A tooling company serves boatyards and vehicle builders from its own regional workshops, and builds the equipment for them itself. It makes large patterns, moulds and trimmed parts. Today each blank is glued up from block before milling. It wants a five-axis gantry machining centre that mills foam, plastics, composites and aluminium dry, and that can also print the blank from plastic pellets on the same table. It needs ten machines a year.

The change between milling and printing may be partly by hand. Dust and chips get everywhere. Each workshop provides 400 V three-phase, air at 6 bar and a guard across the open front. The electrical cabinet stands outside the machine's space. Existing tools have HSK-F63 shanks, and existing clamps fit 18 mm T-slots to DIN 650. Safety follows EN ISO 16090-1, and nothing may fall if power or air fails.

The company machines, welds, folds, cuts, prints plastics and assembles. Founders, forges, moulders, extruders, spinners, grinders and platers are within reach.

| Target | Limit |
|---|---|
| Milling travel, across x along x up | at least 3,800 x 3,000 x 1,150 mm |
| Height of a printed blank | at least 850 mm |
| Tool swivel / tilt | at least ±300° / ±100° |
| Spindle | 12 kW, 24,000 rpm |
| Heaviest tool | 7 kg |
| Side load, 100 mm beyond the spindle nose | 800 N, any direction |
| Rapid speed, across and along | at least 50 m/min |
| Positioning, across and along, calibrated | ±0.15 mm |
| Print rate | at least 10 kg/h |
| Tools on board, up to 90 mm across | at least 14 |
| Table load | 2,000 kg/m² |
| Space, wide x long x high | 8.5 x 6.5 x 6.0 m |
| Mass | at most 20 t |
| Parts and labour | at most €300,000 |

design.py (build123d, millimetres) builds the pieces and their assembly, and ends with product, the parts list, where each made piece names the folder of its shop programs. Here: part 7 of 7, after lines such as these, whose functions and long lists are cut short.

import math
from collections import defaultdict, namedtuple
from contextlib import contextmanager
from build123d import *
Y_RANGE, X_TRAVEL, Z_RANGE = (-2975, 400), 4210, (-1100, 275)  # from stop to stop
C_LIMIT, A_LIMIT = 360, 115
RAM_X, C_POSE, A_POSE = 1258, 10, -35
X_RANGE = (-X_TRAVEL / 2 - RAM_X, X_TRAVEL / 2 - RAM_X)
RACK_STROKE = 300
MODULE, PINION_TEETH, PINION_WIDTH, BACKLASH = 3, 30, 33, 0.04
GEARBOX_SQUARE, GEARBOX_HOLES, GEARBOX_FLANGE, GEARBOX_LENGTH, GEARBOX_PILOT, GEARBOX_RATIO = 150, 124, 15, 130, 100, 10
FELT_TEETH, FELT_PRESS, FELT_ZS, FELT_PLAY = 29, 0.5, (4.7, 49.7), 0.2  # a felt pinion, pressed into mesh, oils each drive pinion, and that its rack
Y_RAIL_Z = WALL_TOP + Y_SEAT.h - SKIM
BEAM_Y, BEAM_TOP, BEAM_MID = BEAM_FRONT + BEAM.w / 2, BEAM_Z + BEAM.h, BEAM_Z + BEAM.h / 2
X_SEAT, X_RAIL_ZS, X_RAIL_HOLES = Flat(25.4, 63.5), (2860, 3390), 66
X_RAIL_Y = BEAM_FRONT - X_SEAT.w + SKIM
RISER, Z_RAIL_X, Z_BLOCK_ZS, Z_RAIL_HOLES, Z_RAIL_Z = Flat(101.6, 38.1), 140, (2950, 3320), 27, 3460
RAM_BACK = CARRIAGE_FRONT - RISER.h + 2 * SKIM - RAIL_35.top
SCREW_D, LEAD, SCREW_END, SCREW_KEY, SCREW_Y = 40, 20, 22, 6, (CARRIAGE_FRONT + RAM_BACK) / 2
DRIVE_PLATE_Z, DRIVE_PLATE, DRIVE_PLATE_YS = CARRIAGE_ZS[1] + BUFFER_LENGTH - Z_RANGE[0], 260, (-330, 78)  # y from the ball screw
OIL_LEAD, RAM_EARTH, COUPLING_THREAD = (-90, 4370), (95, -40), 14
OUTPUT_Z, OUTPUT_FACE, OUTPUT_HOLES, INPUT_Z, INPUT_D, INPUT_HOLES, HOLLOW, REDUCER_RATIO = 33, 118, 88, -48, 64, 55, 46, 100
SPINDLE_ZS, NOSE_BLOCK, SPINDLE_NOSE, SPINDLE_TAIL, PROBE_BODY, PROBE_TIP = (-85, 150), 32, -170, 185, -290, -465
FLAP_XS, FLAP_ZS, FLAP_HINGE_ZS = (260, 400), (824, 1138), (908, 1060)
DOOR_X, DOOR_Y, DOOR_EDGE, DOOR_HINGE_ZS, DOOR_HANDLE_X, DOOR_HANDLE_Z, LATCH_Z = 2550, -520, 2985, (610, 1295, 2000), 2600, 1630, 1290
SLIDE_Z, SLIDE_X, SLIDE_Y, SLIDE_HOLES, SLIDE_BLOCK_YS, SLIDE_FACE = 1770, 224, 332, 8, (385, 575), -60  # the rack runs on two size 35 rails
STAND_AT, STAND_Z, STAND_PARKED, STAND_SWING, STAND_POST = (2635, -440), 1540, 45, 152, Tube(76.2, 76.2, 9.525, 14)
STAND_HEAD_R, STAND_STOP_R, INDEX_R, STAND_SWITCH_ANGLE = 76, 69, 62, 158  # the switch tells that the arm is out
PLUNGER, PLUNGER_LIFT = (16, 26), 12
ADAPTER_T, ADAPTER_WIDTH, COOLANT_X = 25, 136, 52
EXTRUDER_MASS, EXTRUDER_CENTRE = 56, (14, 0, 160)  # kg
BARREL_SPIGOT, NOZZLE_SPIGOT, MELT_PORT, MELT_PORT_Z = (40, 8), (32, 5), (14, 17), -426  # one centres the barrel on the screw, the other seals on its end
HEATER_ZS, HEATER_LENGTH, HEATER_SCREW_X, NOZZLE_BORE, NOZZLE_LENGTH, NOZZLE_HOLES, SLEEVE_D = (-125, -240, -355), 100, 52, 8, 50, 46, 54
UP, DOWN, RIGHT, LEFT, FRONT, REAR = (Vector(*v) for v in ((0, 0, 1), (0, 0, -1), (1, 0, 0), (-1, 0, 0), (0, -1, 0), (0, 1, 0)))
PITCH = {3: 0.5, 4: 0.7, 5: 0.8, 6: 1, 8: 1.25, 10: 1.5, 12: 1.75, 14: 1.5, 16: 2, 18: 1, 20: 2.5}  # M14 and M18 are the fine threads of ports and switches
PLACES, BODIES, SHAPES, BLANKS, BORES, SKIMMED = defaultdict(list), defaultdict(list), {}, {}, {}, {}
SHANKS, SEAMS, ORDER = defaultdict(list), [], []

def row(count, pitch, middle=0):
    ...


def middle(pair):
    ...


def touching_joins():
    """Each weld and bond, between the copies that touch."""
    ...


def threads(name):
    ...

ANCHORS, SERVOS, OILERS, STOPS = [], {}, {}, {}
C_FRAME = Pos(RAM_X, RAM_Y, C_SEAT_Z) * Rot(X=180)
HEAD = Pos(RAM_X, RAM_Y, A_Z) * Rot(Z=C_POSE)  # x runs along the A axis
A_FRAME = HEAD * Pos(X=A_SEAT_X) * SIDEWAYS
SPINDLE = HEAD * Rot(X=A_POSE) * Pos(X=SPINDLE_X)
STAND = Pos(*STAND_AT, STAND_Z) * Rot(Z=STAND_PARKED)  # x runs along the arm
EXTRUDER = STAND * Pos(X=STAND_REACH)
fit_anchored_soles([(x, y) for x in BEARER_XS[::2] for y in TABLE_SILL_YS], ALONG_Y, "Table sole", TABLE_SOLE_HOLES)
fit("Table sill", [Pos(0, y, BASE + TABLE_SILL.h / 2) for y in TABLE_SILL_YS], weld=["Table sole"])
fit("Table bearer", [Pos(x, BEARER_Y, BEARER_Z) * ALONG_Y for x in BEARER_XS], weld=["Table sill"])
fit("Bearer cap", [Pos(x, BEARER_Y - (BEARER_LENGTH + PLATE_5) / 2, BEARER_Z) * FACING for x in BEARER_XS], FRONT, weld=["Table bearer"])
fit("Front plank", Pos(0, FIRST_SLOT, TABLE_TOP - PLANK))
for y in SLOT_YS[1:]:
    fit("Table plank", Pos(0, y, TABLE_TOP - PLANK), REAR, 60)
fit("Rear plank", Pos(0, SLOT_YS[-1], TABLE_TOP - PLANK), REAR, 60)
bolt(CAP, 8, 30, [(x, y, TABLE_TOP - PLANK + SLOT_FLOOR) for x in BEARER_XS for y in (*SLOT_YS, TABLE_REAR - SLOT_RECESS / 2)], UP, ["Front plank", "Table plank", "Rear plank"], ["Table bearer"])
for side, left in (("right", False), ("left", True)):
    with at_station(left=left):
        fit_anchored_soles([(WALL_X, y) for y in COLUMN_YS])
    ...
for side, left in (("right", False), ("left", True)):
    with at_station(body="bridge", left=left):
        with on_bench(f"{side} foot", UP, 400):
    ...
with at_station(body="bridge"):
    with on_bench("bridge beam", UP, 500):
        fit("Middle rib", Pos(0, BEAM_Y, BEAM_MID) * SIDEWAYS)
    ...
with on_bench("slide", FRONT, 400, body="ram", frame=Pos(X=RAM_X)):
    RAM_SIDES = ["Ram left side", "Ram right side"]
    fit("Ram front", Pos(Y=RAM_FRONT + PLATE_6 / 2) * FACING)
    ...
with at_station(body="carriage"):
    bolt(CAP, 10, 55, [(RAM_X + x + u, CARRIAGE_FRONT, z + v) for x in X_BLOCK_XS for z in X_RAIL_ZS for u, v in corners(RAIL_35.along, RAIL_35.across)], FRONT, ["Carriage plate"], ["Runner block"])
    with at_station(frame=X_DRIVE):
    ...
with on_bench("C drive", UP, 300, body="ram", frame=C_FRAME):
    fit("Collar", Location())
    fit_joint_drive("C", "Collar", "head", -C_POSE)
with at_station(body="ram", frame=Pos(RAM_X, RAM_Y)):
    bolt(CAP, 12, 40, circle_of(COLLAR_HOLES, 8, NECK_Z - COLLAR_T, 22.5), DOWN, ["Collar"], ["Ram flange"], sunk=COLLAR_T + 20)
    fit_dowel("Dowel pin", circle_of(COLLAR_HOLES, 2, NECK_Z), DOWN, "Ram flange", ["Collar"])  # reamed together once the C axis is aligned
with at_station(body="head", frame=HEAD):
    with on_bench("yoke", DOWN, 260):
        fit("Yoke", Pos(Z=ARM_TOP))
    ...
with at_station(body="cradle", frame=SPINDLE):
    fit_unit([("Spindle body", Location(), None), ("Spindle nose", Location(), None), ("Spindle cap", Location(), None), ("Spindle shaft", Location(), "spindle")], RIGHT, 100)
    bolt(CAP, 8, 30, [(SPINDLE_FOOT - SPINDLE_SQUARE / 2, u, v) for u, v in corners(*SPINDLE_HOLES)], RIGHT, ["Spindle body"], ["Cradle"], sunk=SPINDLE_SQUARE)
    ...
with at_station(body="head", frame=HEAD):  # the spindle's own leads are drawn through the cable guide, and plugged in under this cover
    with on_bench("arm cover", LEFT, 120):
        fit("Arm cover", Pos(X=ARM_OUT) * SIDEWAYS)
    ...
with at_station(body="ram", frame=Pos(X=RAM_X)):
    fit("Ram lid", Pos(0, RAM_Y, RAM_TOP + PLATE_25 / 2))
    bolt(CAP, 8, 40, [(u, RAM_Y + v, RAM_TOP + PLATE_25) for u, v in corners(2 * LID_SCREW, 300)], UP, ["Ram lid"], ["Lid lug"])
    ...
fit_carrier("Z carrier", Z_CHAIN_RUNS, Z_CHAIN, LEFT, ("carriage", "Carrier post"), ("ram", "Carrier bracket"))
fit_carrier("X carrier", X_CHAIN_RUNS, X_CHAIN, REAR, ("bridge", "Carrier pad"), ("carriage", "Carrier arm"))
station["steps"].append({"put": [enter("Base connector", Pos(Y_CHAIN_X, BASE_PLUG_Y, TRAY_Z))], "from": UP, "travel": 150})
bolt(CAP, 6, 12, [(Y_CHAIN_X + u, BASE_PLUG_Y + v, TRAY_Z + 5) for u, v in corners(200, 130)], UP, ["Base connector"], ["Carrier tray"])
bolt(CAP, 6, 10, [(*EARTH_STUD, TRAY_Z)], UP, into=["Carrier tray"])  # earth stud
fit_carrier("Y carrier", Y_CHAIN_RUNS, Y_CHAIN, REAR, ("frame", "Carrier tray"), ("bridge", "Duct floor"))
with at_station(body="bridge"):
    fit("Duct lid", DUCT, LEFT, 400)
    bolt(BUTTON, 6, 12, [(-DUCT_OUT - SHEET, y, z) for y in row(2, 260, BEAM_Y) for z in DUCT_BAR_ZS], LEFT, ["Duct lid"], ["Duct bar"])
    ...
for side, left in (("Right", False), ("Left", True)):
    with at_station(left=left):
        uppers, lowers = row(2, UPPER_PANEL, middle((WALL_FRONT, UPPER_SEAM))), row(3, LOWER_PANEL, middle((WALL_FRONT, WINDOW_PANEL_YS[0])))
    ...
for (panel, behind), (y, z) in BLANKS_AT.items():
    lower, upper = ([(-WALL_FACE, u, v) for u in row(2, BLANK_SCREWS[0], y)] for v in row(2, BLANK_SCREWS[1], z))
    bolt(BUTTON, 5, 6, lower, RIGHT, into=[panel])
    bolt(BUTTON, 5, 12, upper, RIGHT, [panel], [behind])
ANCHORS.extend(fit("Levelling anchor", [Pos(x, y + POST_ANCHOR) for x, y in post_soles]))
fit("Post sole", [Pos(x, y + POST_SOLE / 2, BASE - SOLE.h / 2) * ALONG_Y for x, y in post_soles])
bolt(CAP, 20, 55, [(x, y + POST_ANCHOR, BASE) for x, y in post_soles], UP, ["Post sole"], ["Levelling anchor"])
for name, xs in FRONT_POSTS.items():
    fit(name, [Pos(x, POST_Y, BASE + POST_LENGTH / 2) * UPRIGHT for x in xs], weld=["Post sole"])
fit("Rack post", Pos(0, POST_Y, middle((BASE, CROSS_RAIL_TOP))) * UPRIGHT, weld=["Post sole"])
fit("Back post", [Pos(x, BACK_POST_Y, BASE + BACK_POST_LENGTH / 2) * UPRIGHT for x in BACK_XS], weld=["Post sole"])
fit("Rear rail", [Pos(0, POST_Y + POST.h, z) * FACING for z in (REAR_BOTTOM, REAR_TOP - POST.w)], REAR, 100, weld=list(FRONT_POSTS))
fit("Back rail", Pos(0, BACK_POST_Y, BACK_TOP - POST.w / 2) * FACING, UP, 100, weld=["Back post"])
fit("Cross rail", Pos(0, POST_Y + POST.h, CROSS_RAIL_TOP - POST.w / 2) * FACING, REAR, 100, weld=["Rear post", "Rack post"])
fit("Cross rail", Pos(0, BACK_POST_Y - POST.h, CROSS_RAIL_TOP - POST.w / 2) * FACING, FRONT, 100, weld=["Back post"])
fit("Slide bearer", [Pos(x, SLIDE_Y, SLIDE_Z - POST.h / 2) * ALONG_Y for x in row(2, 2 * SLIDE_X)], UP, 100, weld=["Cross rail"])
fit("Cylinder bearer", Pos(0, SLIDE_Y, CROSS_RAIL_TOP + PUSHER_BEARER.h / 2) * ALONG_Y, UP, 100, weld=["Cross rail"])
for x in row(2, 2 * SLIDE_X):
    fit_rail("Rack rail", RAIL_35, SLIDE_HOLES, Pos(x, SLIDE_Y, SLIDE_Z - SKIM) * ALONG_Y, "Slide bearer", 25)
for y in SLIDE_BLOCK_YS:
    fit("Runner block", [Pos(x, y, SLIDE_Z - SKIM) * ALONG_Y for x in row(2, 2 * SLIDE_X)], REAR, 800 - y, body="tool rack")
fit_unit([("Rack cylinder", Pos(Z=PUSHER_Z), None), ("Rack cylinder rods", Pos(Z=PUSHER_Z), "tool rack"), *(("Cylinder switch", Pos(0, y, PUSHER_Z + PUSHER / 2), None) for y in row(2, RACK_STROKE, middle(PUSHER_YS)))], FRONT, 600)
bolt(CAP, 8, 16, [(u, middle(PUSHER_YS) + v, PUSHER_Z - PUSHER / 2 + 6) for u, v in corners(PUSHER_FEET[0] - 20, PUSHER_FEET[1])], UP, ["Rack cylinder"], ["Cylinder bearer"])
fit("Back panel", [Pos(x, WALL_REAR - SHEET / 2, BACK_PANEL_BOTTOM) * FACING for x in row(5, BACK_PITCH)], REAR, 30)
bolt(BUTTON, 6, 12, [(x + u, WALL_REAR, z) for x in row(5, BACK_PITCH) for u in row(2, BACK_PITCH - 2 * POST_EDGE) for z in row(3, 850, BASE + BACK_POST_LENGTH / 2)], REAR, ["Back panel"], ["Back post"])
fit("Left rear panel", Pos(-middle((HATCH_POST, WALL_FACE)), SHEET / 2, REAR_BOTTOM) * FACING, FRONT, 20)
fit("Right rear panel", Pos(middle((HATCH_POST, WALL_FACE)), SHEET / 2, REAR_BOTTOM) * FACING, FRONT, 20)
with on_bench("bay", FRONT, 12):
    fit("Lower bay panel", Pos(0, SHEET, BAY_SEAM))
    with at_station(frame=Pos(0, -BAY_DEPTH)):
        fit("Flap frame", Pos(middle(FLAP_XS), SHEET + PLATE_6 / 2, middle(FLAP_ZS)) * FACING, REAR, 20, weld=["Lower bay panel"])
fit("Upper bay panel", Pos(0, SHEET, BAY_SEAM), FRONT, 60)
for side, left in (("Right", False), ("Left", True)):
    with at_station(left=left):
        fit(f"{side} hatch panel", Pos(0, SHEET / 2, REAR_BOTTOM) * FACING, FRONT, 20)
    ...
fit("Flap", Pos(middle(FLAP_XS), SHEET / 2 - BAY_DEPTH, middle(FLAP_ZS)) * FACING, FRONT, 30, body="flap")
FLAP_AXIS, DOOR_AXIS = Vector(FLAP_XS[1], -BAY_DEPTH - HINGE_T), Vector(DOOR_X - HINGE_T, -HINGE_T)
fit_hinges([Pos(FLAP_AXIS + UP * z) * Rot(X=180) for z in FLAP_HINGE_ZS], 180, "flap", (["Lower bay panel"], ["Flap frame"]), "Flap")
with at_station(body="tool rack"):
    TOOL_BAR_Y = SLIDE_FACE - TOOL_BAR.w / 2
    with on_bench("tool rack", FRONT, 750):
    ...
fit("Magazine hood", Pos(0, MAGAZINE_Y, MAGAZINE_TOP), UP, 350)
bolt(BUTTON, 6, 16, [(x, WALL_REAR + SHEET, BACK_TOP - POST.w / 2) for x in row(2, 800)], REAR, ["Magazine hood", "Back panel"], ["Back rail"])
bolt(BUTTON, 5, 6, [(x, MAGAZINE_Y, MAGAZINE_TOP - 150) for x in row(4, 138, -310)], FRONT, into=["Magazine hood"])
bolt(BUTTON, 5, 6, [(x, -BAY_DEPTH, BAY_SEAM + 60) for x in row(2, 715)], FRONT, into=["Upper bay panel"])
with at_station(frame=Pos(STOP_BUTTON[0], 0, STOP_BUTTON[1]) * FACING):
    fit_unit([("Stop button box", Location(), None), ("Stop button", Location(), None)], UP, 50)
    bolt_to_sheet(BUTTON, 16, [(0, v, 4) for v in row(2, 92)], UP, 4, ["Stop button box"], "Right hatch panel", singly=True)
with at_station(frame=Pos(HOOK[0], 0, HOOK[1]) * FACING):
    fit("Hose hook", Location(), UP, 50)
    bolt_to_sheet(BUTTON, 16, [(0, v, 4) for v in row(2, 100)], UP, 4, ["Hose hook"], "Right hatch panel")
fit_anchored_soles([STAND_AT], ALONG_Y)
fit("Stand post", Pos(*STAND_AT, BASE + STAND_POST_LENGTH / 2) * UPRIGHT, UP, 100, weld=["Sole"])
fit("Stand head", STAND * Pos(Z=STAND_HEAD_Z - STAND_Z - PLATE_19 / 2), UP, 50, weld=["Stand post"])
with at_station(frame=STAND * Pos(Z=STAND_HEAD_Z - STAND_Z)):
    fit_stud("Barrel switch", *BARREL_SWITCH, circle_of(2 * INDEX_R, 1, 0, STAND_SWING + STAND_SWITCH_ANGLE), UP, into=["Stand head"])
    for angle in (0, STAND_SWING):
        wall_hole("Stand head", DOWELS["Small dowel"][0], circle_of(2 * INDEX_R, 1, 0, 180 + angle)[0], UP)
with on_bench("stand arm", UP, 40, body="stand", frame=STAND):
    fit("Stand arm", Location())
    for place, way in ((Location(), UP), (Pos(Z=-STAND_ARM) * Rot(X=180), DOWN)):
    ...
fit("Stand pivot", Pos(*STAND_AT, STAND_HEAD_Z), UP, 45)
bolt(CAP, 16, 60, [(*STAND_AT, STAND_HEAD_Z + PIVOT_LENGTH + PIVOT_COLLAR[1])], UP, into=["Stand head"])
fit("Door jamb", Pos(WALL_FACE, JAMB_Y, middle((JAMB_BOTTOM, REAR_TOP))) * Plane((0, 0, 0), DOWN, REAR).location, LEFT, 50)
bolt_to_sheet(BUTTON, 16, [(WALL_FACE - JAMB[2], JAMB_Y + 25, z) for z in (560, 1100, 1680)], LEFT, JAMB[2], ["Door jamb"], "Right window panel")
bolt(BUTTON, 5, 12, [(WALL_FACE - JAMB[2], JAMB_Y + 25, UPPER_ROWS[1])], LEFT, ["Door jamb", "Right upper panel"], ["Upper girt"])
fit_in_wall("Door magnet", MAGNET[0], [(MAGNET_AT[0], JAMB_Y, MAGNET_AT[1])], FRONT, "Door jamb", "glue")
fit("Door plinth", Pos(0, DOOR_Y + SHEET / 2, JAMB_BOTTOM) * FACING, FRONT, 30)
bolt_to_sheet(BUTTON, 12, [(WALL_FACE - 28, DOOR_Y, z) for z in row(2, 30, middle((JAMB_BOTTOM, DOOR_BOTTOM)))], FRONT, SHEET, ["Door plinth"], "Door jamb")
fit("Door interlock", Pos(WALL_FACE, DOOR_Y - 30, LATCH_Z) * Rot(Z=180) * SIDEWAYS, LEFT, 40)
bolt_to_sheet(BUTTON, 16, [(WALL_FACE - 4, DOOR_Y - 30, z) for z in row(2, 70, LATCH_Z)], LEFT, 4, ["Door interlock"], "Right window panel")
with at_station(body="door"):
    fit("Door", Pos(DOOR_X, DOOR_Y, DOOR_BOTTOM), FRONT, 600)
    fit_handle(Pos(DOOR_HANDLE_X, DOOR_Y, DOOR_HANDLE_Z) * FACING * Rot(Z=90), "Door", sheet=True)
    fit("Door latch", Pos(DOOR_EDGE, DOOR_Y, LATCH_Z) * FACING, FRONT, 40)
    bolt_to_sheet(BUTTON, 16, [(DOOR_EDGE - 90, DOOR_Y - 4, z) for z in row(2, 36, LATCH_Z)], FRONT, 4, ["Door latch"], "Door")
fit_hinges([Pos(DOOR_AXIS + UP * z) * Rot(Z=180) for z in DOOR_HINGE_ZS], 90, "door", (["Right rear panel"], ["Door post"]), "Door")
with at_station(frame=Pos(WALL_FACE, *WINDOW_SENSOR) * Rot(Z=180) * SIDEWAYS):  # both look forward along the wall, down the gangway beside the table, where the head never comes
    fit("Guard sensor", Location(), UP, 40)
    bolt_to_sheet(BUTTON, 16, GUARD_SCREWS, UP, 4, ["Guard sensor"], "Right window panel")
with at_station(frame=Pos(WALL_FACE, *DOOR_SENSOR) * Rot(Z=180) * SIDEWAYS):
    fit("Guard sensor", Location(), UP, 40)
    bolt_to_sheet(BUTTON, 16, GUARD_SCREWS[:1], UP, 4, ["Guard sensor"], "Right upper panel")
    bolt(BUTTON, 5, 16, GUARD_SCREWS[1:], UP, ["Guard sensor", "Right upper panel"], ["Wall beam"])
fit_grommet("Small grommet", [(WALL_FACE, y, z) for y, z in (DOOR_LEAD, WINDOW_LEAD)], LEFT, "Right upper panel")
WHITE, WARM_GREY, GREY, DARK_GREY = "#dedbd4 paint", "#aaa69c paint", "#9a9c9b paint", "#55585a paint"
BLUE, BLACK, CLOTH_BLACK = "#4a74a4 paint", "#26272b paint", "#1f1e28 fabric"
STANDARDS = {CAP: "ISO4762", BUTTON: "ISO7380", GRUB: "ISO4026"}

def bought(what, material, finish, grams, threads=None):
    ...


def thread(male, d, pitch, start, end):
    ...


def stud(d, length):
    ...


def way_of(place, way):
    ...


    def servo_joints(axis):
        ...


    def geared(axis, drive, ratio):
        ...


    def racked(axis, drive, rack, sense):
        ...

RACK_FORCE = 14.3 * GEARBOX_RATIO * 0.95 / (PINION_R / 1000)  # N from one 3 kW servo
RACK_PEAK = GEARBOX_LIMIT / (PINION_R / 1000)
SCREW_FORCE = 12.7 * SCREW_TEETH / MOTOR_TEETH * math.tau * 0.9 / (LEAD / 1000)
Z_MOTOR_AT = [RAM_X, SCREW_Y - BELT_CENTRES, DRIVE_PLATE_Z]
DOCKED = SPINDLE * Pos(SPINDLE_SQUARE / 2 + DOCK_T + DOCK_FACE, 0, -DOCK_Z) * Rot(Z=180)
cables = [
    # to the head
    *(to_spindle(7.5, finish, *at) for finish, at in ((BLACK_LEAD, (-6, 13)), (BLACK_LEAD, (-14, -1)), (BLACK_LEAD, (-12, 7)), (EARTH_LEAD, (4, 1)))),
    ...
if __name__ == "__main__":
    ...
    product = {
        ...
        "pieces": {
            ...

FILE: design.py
            "Rotor bearing outer ring": bought("thin section ball bearing 6814-2RS, 70 x 90 x 10", "bearing steel", "bright steel", 75),
            "Rotor bearing inner ring": bought("thin section ball bearing 6814-2RS, 70 x 90 x 10", "bearing steel", "bright steel", 65),
            "Brake coil": bought("hollow spring-applied brake 8 N m, 24 V 20 W, bore 68", "steel", "blackened steel", 1400, threads("Brake coil")),
            "Brake disc": bought("hollow spring-applied brake 8 N m, 24 V 20 W, bore 68", "steel", "bright steel", 260, threads("Brake disc")),
            "Encoder board": bought("dual absolute magnetic encoder for motor and output, 20 bit, multi-turn, BiSS, 5 V", "FR4", "green plastic", 25),
            "Encoder ring": bought("dual absolute magnetic encoder for motor and output, 20 bit, multi-turn, BiSS, 5 V", "magnet on steel", "blackened steel", 60),
            "Output ring": bought("magnetic ring 45 x 41.3 for an absolute output encoder", "magnet on steel", "blackened steel", 14),
            "Guide bush": bought("end bush for tube 41 x 38, with a rounded lip", "PA6", "black plastic", 3),
            "Threaded insert": bought("knurled heat-set insert M5 x 9.5", "brass", "brass", 2, threads("Threaded insert")),
            "Face seal": bought("axial lip seal 186 x 198 x 8, NBR", "rubber NBR", "black rubber", 20),
            "Spindle body": bought("spindle motor 12 kW, 24000 rpm, 9.5 N m, HSK-F63, liquid cooled, ceramic bearings, tapped for accessories", "aluminium", "aluminium", 15000, threads("Spindle body")),
            "Spindle nose": bought("spindle motor 12 kW, 24000 rpm, 9.5 N m, HSK-F63, liquid cooled, ceramic bearings, tapped for accessories", "steel", "blackened steel", 4500),
            "Spindle cap": bought("spindle motor 12 kW, 24000 rpm, 9.5 N m, HSK-F63, liquid cooled, ceramic bearings, tapped for accessories", "aluminium", BLACK, 1200),
            "Spindle shaft": bought("spindle motor 12 kW, 24000 rpm, 9.5 N m, HSK-F63, liquid cooled, ceramic bearings, tapped for accessories", "steel", "bright steel", 7500),
            "Dock": bought("zero-point clamp 112, locked by springs, opened by air at 6 bar, 8 kN pull-down, with index hole", "steel", "blackened steel", 1600),
            "Touch probe": bought("radio touch probe on an HSK-F63 shank", "steel", BLACK, 1500),
            "Probe stylus": bought("radio touch probe on an HSK-F63 shank", "ceramic", "white plastic", 40),
            "Left bridge bellows": bought("folded way cover, coated cloth, 700 high, 104 pleats, each with a hooked PVC stiffener", "fabric", CLOTH_BLACK, 6000),
            "Right bridge bellows": bought("folded way cover, coated cloth, 700 high, 104 pleats, each with a hooked PVC stiffener", "fabric", CLOTH_BLACK, 6000),
            "Front wall bellows": bought("folded way cover, coated cloth, 500 wide, 72 pleats", "fabric", CLOTH_BLACK, 4500),
            "Rear wall bellows": bought("folded way cover, coated cloth, 500 wide, 72 pleats", "fabric", CLOTH_BLACK, 4500),
            "Y carrier": bought("self-supporting energy chain 56 x 200 inside, R175, 2630 long, with end pieces", "PA6-GF30", "black plastic", 6800),
            "Y carrier end": bought("self-supporting energy chain 56 x 200 inside, R175, 2630 long, with end pieces", "PA6-GF30", "black plastic", 400),
            "X carrier": bought("self-supporting energy chain 56 x 200 inside, R175, 2860 long, with end pieces", "PA6-GF30", "black plastic", 7400),
            "X carrier end": bought("self-supporting energy chain 56 x 200 inside, R175, 2860 long, with end pieces", "PA6-GF30", "black plastic", 400),
            "Z carrier": bought("self-supporting energy chain 56 x 200 inside, R175, 1480 long, with end pieces", "PA6-GF30", "black plastic", 3800),
            "Z carrier end": bought("self-supporting energy chain 56 x 200 inside, R175, 1480 long, with end pieces", "PA6-GF30", "black plastic", 400),
            "Base connector": bought("heavy-duty multipole connector block: 400 V 63 A, signals, air, coolant and pellet hose", "aluminium", GREY, 3500),
            "Lamp": bought("LED machine lamp 24 V 40 W, 1450 long, with clips", "PC", "white plastic", 2200),
            "Terminal box": bought("steel terminal box 290 x 350 x 200, IP65", "steel", WHITE, 5200, threads("Terminal box")),
            "Terminal box lid": bought("lid of the terminal box 290 x 350", "steel", WHITE, 1800),
            "Extruder socket": bought("modular heavy-duty connector size 16B, bulkhead socket with locking lever and hood with gland, 400 V 16 A and screened signals", "aluminium", GREY, 300),
            "Quick coupling": bought("self-sealing quick coupling M14 x 1.5 for coolant", "brass", "nickel", 100, [stud(14, 21)]),
            "Coupling nut": bought("bulkhead nut M14 x 1.5", "brass", "nickel", 25, [thread(False, COUPLING_THREAD, PITCH[COUPLING_THREAD], 0, -14)]),
            "Lubricator pump": bought("electric oil lubricator 24 V 20 W, 2 litres", "aluminium", GREY, 1800),
            "Lubricator tank": bought("electric oil lubricator 24 V 20 W, 2 litres", "PC", "#77784a plastic", 1900),
            "Lubricator cap": bought("electric oil lubricator 24 V 20 W, 2 litres", "PP", "#e0b040 plastic", 20),
            "Hose socket": bought("self-closing pellet coupling, bore 32, with hose tail 38", "aluminium", BLACK, 550, threads("Hose socket")),
            "Sight glass": bought("oblong hopper sight glass 110 x 34, bonded", "PC", "#302830 plastic", 20),
            "Loader body": bought("vacuum pellet loader 230 V 1.1 kW, 3 litres, with filter, flap and level switch", "stainless steel 304", "stainless steel", 6000),
            "Loader cap": bought("vacuum pellet loader 230 V 1.1 kW, 3 litres, with filter, flap and level switch", "ABS", "white plastic", 4000),
            "Loader control box": bought("vacuum pellet loader 230 V 1.1 kW, 3 litres, with filter, flap and level switch", "ABS", "white plastic", 900),
            "Rack cylinder": bought("twin-rod air cylinder, bore 63, stroke 300, 10 bar, cushioned, with feet and two end switches 24 V", "aluminium", "aluminium", 3600),
            "Rack cylinder rods": bought("twin-rod air cylinder, bore 63, stroke 300, 10 bar, cushioned, with feet and two end switches 24 V", "steel", "chrome", 2300, threads("Rack cylinder rods")),
            "Cylinder switch": bought("twin-rod air cylinder, bore 63, stroke 300, 10 bar, cushioned, with feet and two end switches 24 V", "PA6-GF30", "black plastic", 10),
            "Tool gripper": bought("tool fork for HSK-F63", "acetal (POM)", "#d8d8d4 plastic", 170),
            "Door hinge fixed leaf": bought("surface torque hinge 100 x 80, 3 N m, 180 degrees", "PA6-GF30", "black plastic", 60),
            "Door hinge moving leaf": bought("surface torque hinge 100 x 80, 3 N m, 180 degrees", "PA6-GF30", "black plastic", 50),
            "Flap hinge fixed leaf": bought("surface torque hinge 60 x 80, 0.5 N m, 180 degrees", "PA6-GF30", "black plastic", 45),
            "Flap hinge moving leaf": bought("surface torque hinge 60 x 80, 0.5 N m, 180 degrees", "PA6-GF30", "black plastic", 35),
            "Guard sensor": bought("optical safety range sensor, two channels, 24 V", "PA6-GF30", GREY, 70),
            "Extruder plug": bought("modular heavy-duty connector size 16B, bulkhead socket with locking lever and hood with gland, 400 V 16 A and screened signals", "aluminium", GREY, 350),
            "Extruder box": bought("junction box 72 x 170 x 64 with terminals and glands, IP65", "aluminium", GREY, 800),
            "Handle": bought("bridge handle 160", "PA6-GF30", "black plastic", 110),
            "Stop button box": bought("emergency stop station, two break contacts, 24 V", "PC", "#f2c418 plastic", 150),
            "Stop button": bought("emergency stop station, two break contacts, 24 V", "PC", "#d02020 plastic", 30),
            "Hose hook": bought("wall hook 120", "PA6-GF30", "black plastic", 40),
            "Door latch": bought("passive coded tag on its bracket", "stainless steel 304", "stainless steel", 120),
            "Door interlock": bought("coded safety switch, range 10, two channels, 24 V", "PA6-GF30", BLACK, 90),
            "Dowel pin": {"bought": "ISO2338 12x30"},
            "Small dowel": {"bought": "ISO2338 8x20"},
            "Diamond pin": bought("diamond locating pin, hardened, press-in shank 8 x 10, head 7.93 x 10", "steel", "ground steel", 6),
            "Door magnet": bought("pot magnet 13 x 6, 60 N", "steel", "nickel", 6),
            "Rivet nut": bought("blind rivet nut M5, knurled, with flush head", "steel", "zinc steel", 2, threads("Rivet nut")),
            "Small grommet": bought("rubber grommet 14 x 9", "rubber", "black rubber", 2),
            "Large grommet": bought("rubber grommet 22 x 15", "rubber", "black rubber", 4),
            "Hose port ring": bought("rubber grommet 64 x 54", "rubber", "black rubber", 14),
            "Carrier port ring": bought("rubber edge trim for a slot 84 x 250", "rubber", "black rubber", 45),
            "Beam port ring": bought("rubber edge ring 90 x 80", "rubber", "black rubber", 20),
            "Stand bush": bought("flanged composite bush 30 x 34 x 16, flange 42", "steel", "bronze", 32),
            "Plunger body": bought("index plunger M16, pin 8, stroke 12, sprung, with rest position", "steel", "blackened steel", 70, [stud(*PLUNGER)]),
            "Plunger pin": bought("index plunger M16, pin 8, stroke 12, sprung, with rest position", "steel", "blackened steel", 50),
            "Pull stud": bought("tapered pull stud for the zero-point clamp, M12", "steel", "ground steel", 100, [stud(12, 20)]),
            "Barrel": bought("nitrided extruder barrel 25 x 440, flanged, with spigot and two melt ports", "steel", "bright steel", 8900, threads("Barrel")),
            "Extruder screw": bought("nitrided plasticising screw 25, 20 D, compression 3 to 1, 12 kg an hour", "steel", "bright steel", 1500),
            "Heater band": bought("insulated clamping band heater 60 x 100, 230 V 800 W, with thermocouple, to 400 C", "stainless steel 304", "stainless steel", 700, threads("Heater band")),
            "Nozzle heater": bought("clamping nozzle heater 32 x 16, 230 V 150 W, with thermocouple, to 400 C", "stainless steel 304", "stainless steel", 60, threads("Nozzle heater")),
            "Rupture disc": bought("rupture disc plug M14 x 1.5, 300 bar, to 400 C", "stainless steel 316", "stainless steel", 60, [stud(*MELT_PORT)]),
            "Pressure sensor": bought("melt pressure sensor M14 x 1.5, 0 to 500 bar, to 400 C, 24 V", "stainless steel 316", "stainless steel", 80, [stud(*MELT_PORT)]),
            **{name: {"bought": f"{STANDARDS[name.rpartition(' ')[0]]} {name.split()[-1]}"} for name in PLACES if name.rpartition(" ")[0] in STANDARDS},
        },
        "bodies": {"frame": BODIES["frame"], **BODIES},
        "joins": touching_joins(),

        "joints": [
            {"name": "Y", "type": "slide", "on": "frame", "moves": "bridge", "at": [0, BEAM_Y, Y_RAIL_Z], "axis": REAR, "range": Y_RANGE},
            {"name": "X", "type": "slide", "on": "bridge", "moves": "carriage", "at": [RAM_X, X_RAIL_Y, middle(X_RAIL_ZS)], "axis": RIGHT, "range": X_RANGE},
            {"name": "Z", "type": "slide", "on": "carriage", "moves": "ram", "at": [RAM_X, RAM_BACK, middle(Z_BLOCK_ZS)], "axis": UP, "range": Z_RANGE},
            {"name": "C", "type": "hinge", "on": "ram", "moves": "head", "at": C_FRAME.position, "axis": UP, "range": [-C_LIMIT - C_POSE, C_LIMIT - C_POSE]},
            {"name": "A", "type": "hinge", "on": "head", "moves": "cradle", "at": A_FRAME.position, "axis": way_of(HEAD, RIGHT), "range": [-A_LIMIT - A_POSE, A_LIMIT - A_POSE]},
            {"name": "spindle", "type": "hinge", "on": "cradle", "moves": "spindle", "at": SPINDLE.position, "axis": way_of(SPINDLE, DOWN)},
            {"name": "ball screw", "type": "hinge", "on": "ram", "moves": "ball screw", "at": [RAM_X, SCREW_Y, DRIVE_PLATE_Z], "axis": UP},
            {"name": "Z rotor", "type": "hinge", "on": "ram", "moves": "Z rotor", "at": Z_MOTOR_AT, "axis": UP},
            {"name": "stand", "type": "hinge", "on": "frame", "moves": "stand", "at": STAND.position, "axis": UP, "range": [0, STAND_SWING], "after": {"door": 90, "plunger": PLUNGER_LIFT}},
            {"name": "plunger", "type": "slide", "on": "stand", "moves": "plunger", "at": (STAND * Pos(X=-INDEX_R)).position, "axis": UP, "range": [0, PLUNGER_LIFT], "holds_by": ["Plunger body-1", "Plunger pin-1"]},
            *(joint for axis in SERVOS for joint in servo_joints(axis)),
            *({"name": f"{axis} oiler", "type": "hinge", "on": oiler["on"], "moves": f"{axis} oiler", "at": oiler["at"], "axis": oiler["axis"]} for axis, oiler in OILERS.items()),
            {"name": "tool rack", "type": "slide", "on": "frame", "moves": "tool rack", "at": [0, middle(SLIDE_BLOCK_YS), SLIDE_Z], "axis": FRONT, "range": [0, RACK_STROKE]},
            {"name": "door", "type": "hinge", "on": "frame", "moves": "door", "at": DOOR_AXIS + UP * DOOR_HINGE_ZS[1], "axis": DOWN, "range": [0, 90], "holds_by": ["Door hinge fixed leaf-1", "Door hinge moving leaf-1"]},
            {"name": "flap", "type": "hinge", "on": "frame", "moves": "flap", "at": FLAP_AXIS + UP * middle(FLAP_ZS), "axis": UP, "range": [0, 180], "holds_by": ["Flap hinge fixed leaf-1", "Flap hinge moving leaf-1"]},
        ],
        "stops": [
            *({"joint": "Y", "at": end, "between": [f"Foot end plate-{k + 1}", STOPS["right"][k]]} for k, end in enumerate(Y_RANGE)),
            *({"joint": "X", "at": end, "between": ["Carriage rib-1", STOPS["X"][k]]} for k, end in enumerate(X_RANGE)),
            {"joint": "Z", "at": Z_RANGE[0], "between": ["Z drive plate-1", STOPS["Z down"][0]]},
            {"joint": "Z", "at": Z_RANGE[1], "between": ["End bracket-1", STOPS["Z up"][0]]},
            {"joint": "door", "at": 0, "between": ["Door-1", "Door jamb-1"]},
            *({"joint": "stand", "at": end, "between": [*STOPS["stand"], "Stand head-1"]} for end in (0, STAND_SWING)),
            *({"joint": "plunger", "at": end, "between": ["Plunger pin-1", "Plunger body-1"]} for end in (0, PLUNGER_LIFT)),
            {"joint": "flap", "at": 0, "between": ["Flap-1", "Flap frame-1"]},
        ],
        "couples": [
            racked("right Y", "Y", STOPS["right rack"], -1), geared("right Y", "right Y shaft", GEARBOX_RATIO),
            racked("left Y", "Y", STOPS["left rack"], 1), geared("left Y", "left Y shaft", GEARBOX_RATIO),
            racked("X", "X", "X rack-1", -1), geared("X", "X shaft", GEARBOX_RATIO),
            *({"follows": f"{axis} oiler", "drive": f"{axis} shaft", "ratio": -PINION_TEETH / FELT_TEETH, "between": [oiler["felt"], SERVOS[axis]["output"]]} for axis, oiler in OILERS.items()),
            {"follows": "ball screw", "drive": "Z", "ratio": 360 / LEAD, "between": ["Ball screw-1", "Ball nut-1"], "unit": True},
            {"follows": "Z rotor", "drive": "ball screw", "between": ["Motor pulley-1", "Screw pulley-1"], "belt": "Timing belt-1"},
            geared("C", "C", REDUCER_RATIO), geared("A", "A", -REDUCER_RATIO),
            geared("extruder", "extruder shaft", GEARBOX_RATIO),
        ],
        "drives": [
            {"joint": "Y", "by": SERVOS["right Y"]["motor"], "rated": round(RACK_FORCE, -2), "peak": math.floor(RACK_PEAK), "speed": 940, "brake": True},
            {"joint": "Y", "by": SERVOS["left Y"]["motor"], "rated": round(RACK_FORCE, -2), "peak": math.floor(RACK_PEAK), "speed": 940, "brake": True},
            {"joint": "X", "by": SERVOS["X"]["motor"], "rated": round(RACK_FORCE, -2), "peak": math.floor(RACK_PEAK), "speed": 940, "brake": True},
            {"joint": "Z", "by": Z_MOTOR, "rated": math.floor(SCREW_FORCE), "peak": 15000, "speed": 500, "brake": True},  # the cylinder carries 4400 of the weight
            {"joint": "C", "by": SERVOS["C"]["motor"], "rated": 265, "peak": 568, "speed": 180, "brake": True},
            {"joint": "A", "by": SERVOS["A"]["motor"], "rated": 265, "peak": 568, "speed": 180, "brake": True},
            {"joint": "spindle", "by": ["Spindle body-1", "Spindle shaft-1"], "rated": 9.5, "peak": 11.5, "speed": 24000 * 6},
            {"joint": "extruder shaft", "by": SERVOS["extruder"]["motor"], "rated": 135, "peak": 170, "speed": 200 * 6, "brake": True},  # limited for the screw's core
            {"joint": "tool rack", "by": ["Rack cylinder-1", "Rack cylinder rods-1"], "rated": 1300, "peak": 1300, "speed": 400},
        ],
        "tools": [
            {"on": "Spindle shaft-1", "at": (SPINDLE * Pos(Z=SPINDLE_NOSE)).position, "payload_kg": 7},
            {"on": "Dock-1", "at": (DOCKED * Pos(EXTRUDER_CENTRE)).position, "payload_kg": EXTRUDER_MASS},
        ],
        "slings": [
            ["Left bridge bellows-1", "bridge", "carriage"], ["Right bridge bellows-1", "bridge", "carriage"],
            *([f"{end} wall bellows-{k}", "frame", "bridge"] for end in ("Front", "Rear") for k in (1, 2)),
        ],
        "cables": cables,
        "order": ORDER,
        "show": [
            {"move": {"Y": -1500, "X": -2400, "Z": -350, "C": -C_POSE, "A": -A_POSE}, "seconds": 2},
            {"move": {"Z": -780}, "seconds": 1},
            {"move": {"X": -300, "Z": -650, "C": 80, "A": -25, "spindle": 720}, "seconds": 2},
            {"move": {"Y": -2500, "Z": -500, "C": 260, "A": -55, "spindle": 1440}, "seconds": 1.5},
            {"move": {"Y": 0, "X": 0, "Z": 0, "C": 0, "A": 0}, "seconds": 2},
        ],
        "carries": [{"on": [f"Table plank-{k}" for k in range(4, 8)], "newtons": 130000}],  # 2000 kg a square metre
        "tolerances": {"together": [["Collar", "Ram flange"]]},
        "stands": False,
        "mounted": ANCHORS,
        "spec": {
            "grams": 16000000,
            "volts": 400,
            "hot": {"Nozzle heater-1": 400, **{f"Heater band-{k + 1}": 400 for k in range(len(HEATER_ZS))}},
            "flows": [{"of": "water", "bar": 4, "bore": 7, **{mouth: (EXTRUDER * Pos(COOLANT_X, y, ADAPTER_T / 2)).position for mouth, y in zip(("in", "out"), row(2, ADAPTER_WIDTH + 70))}}],
        },
    }
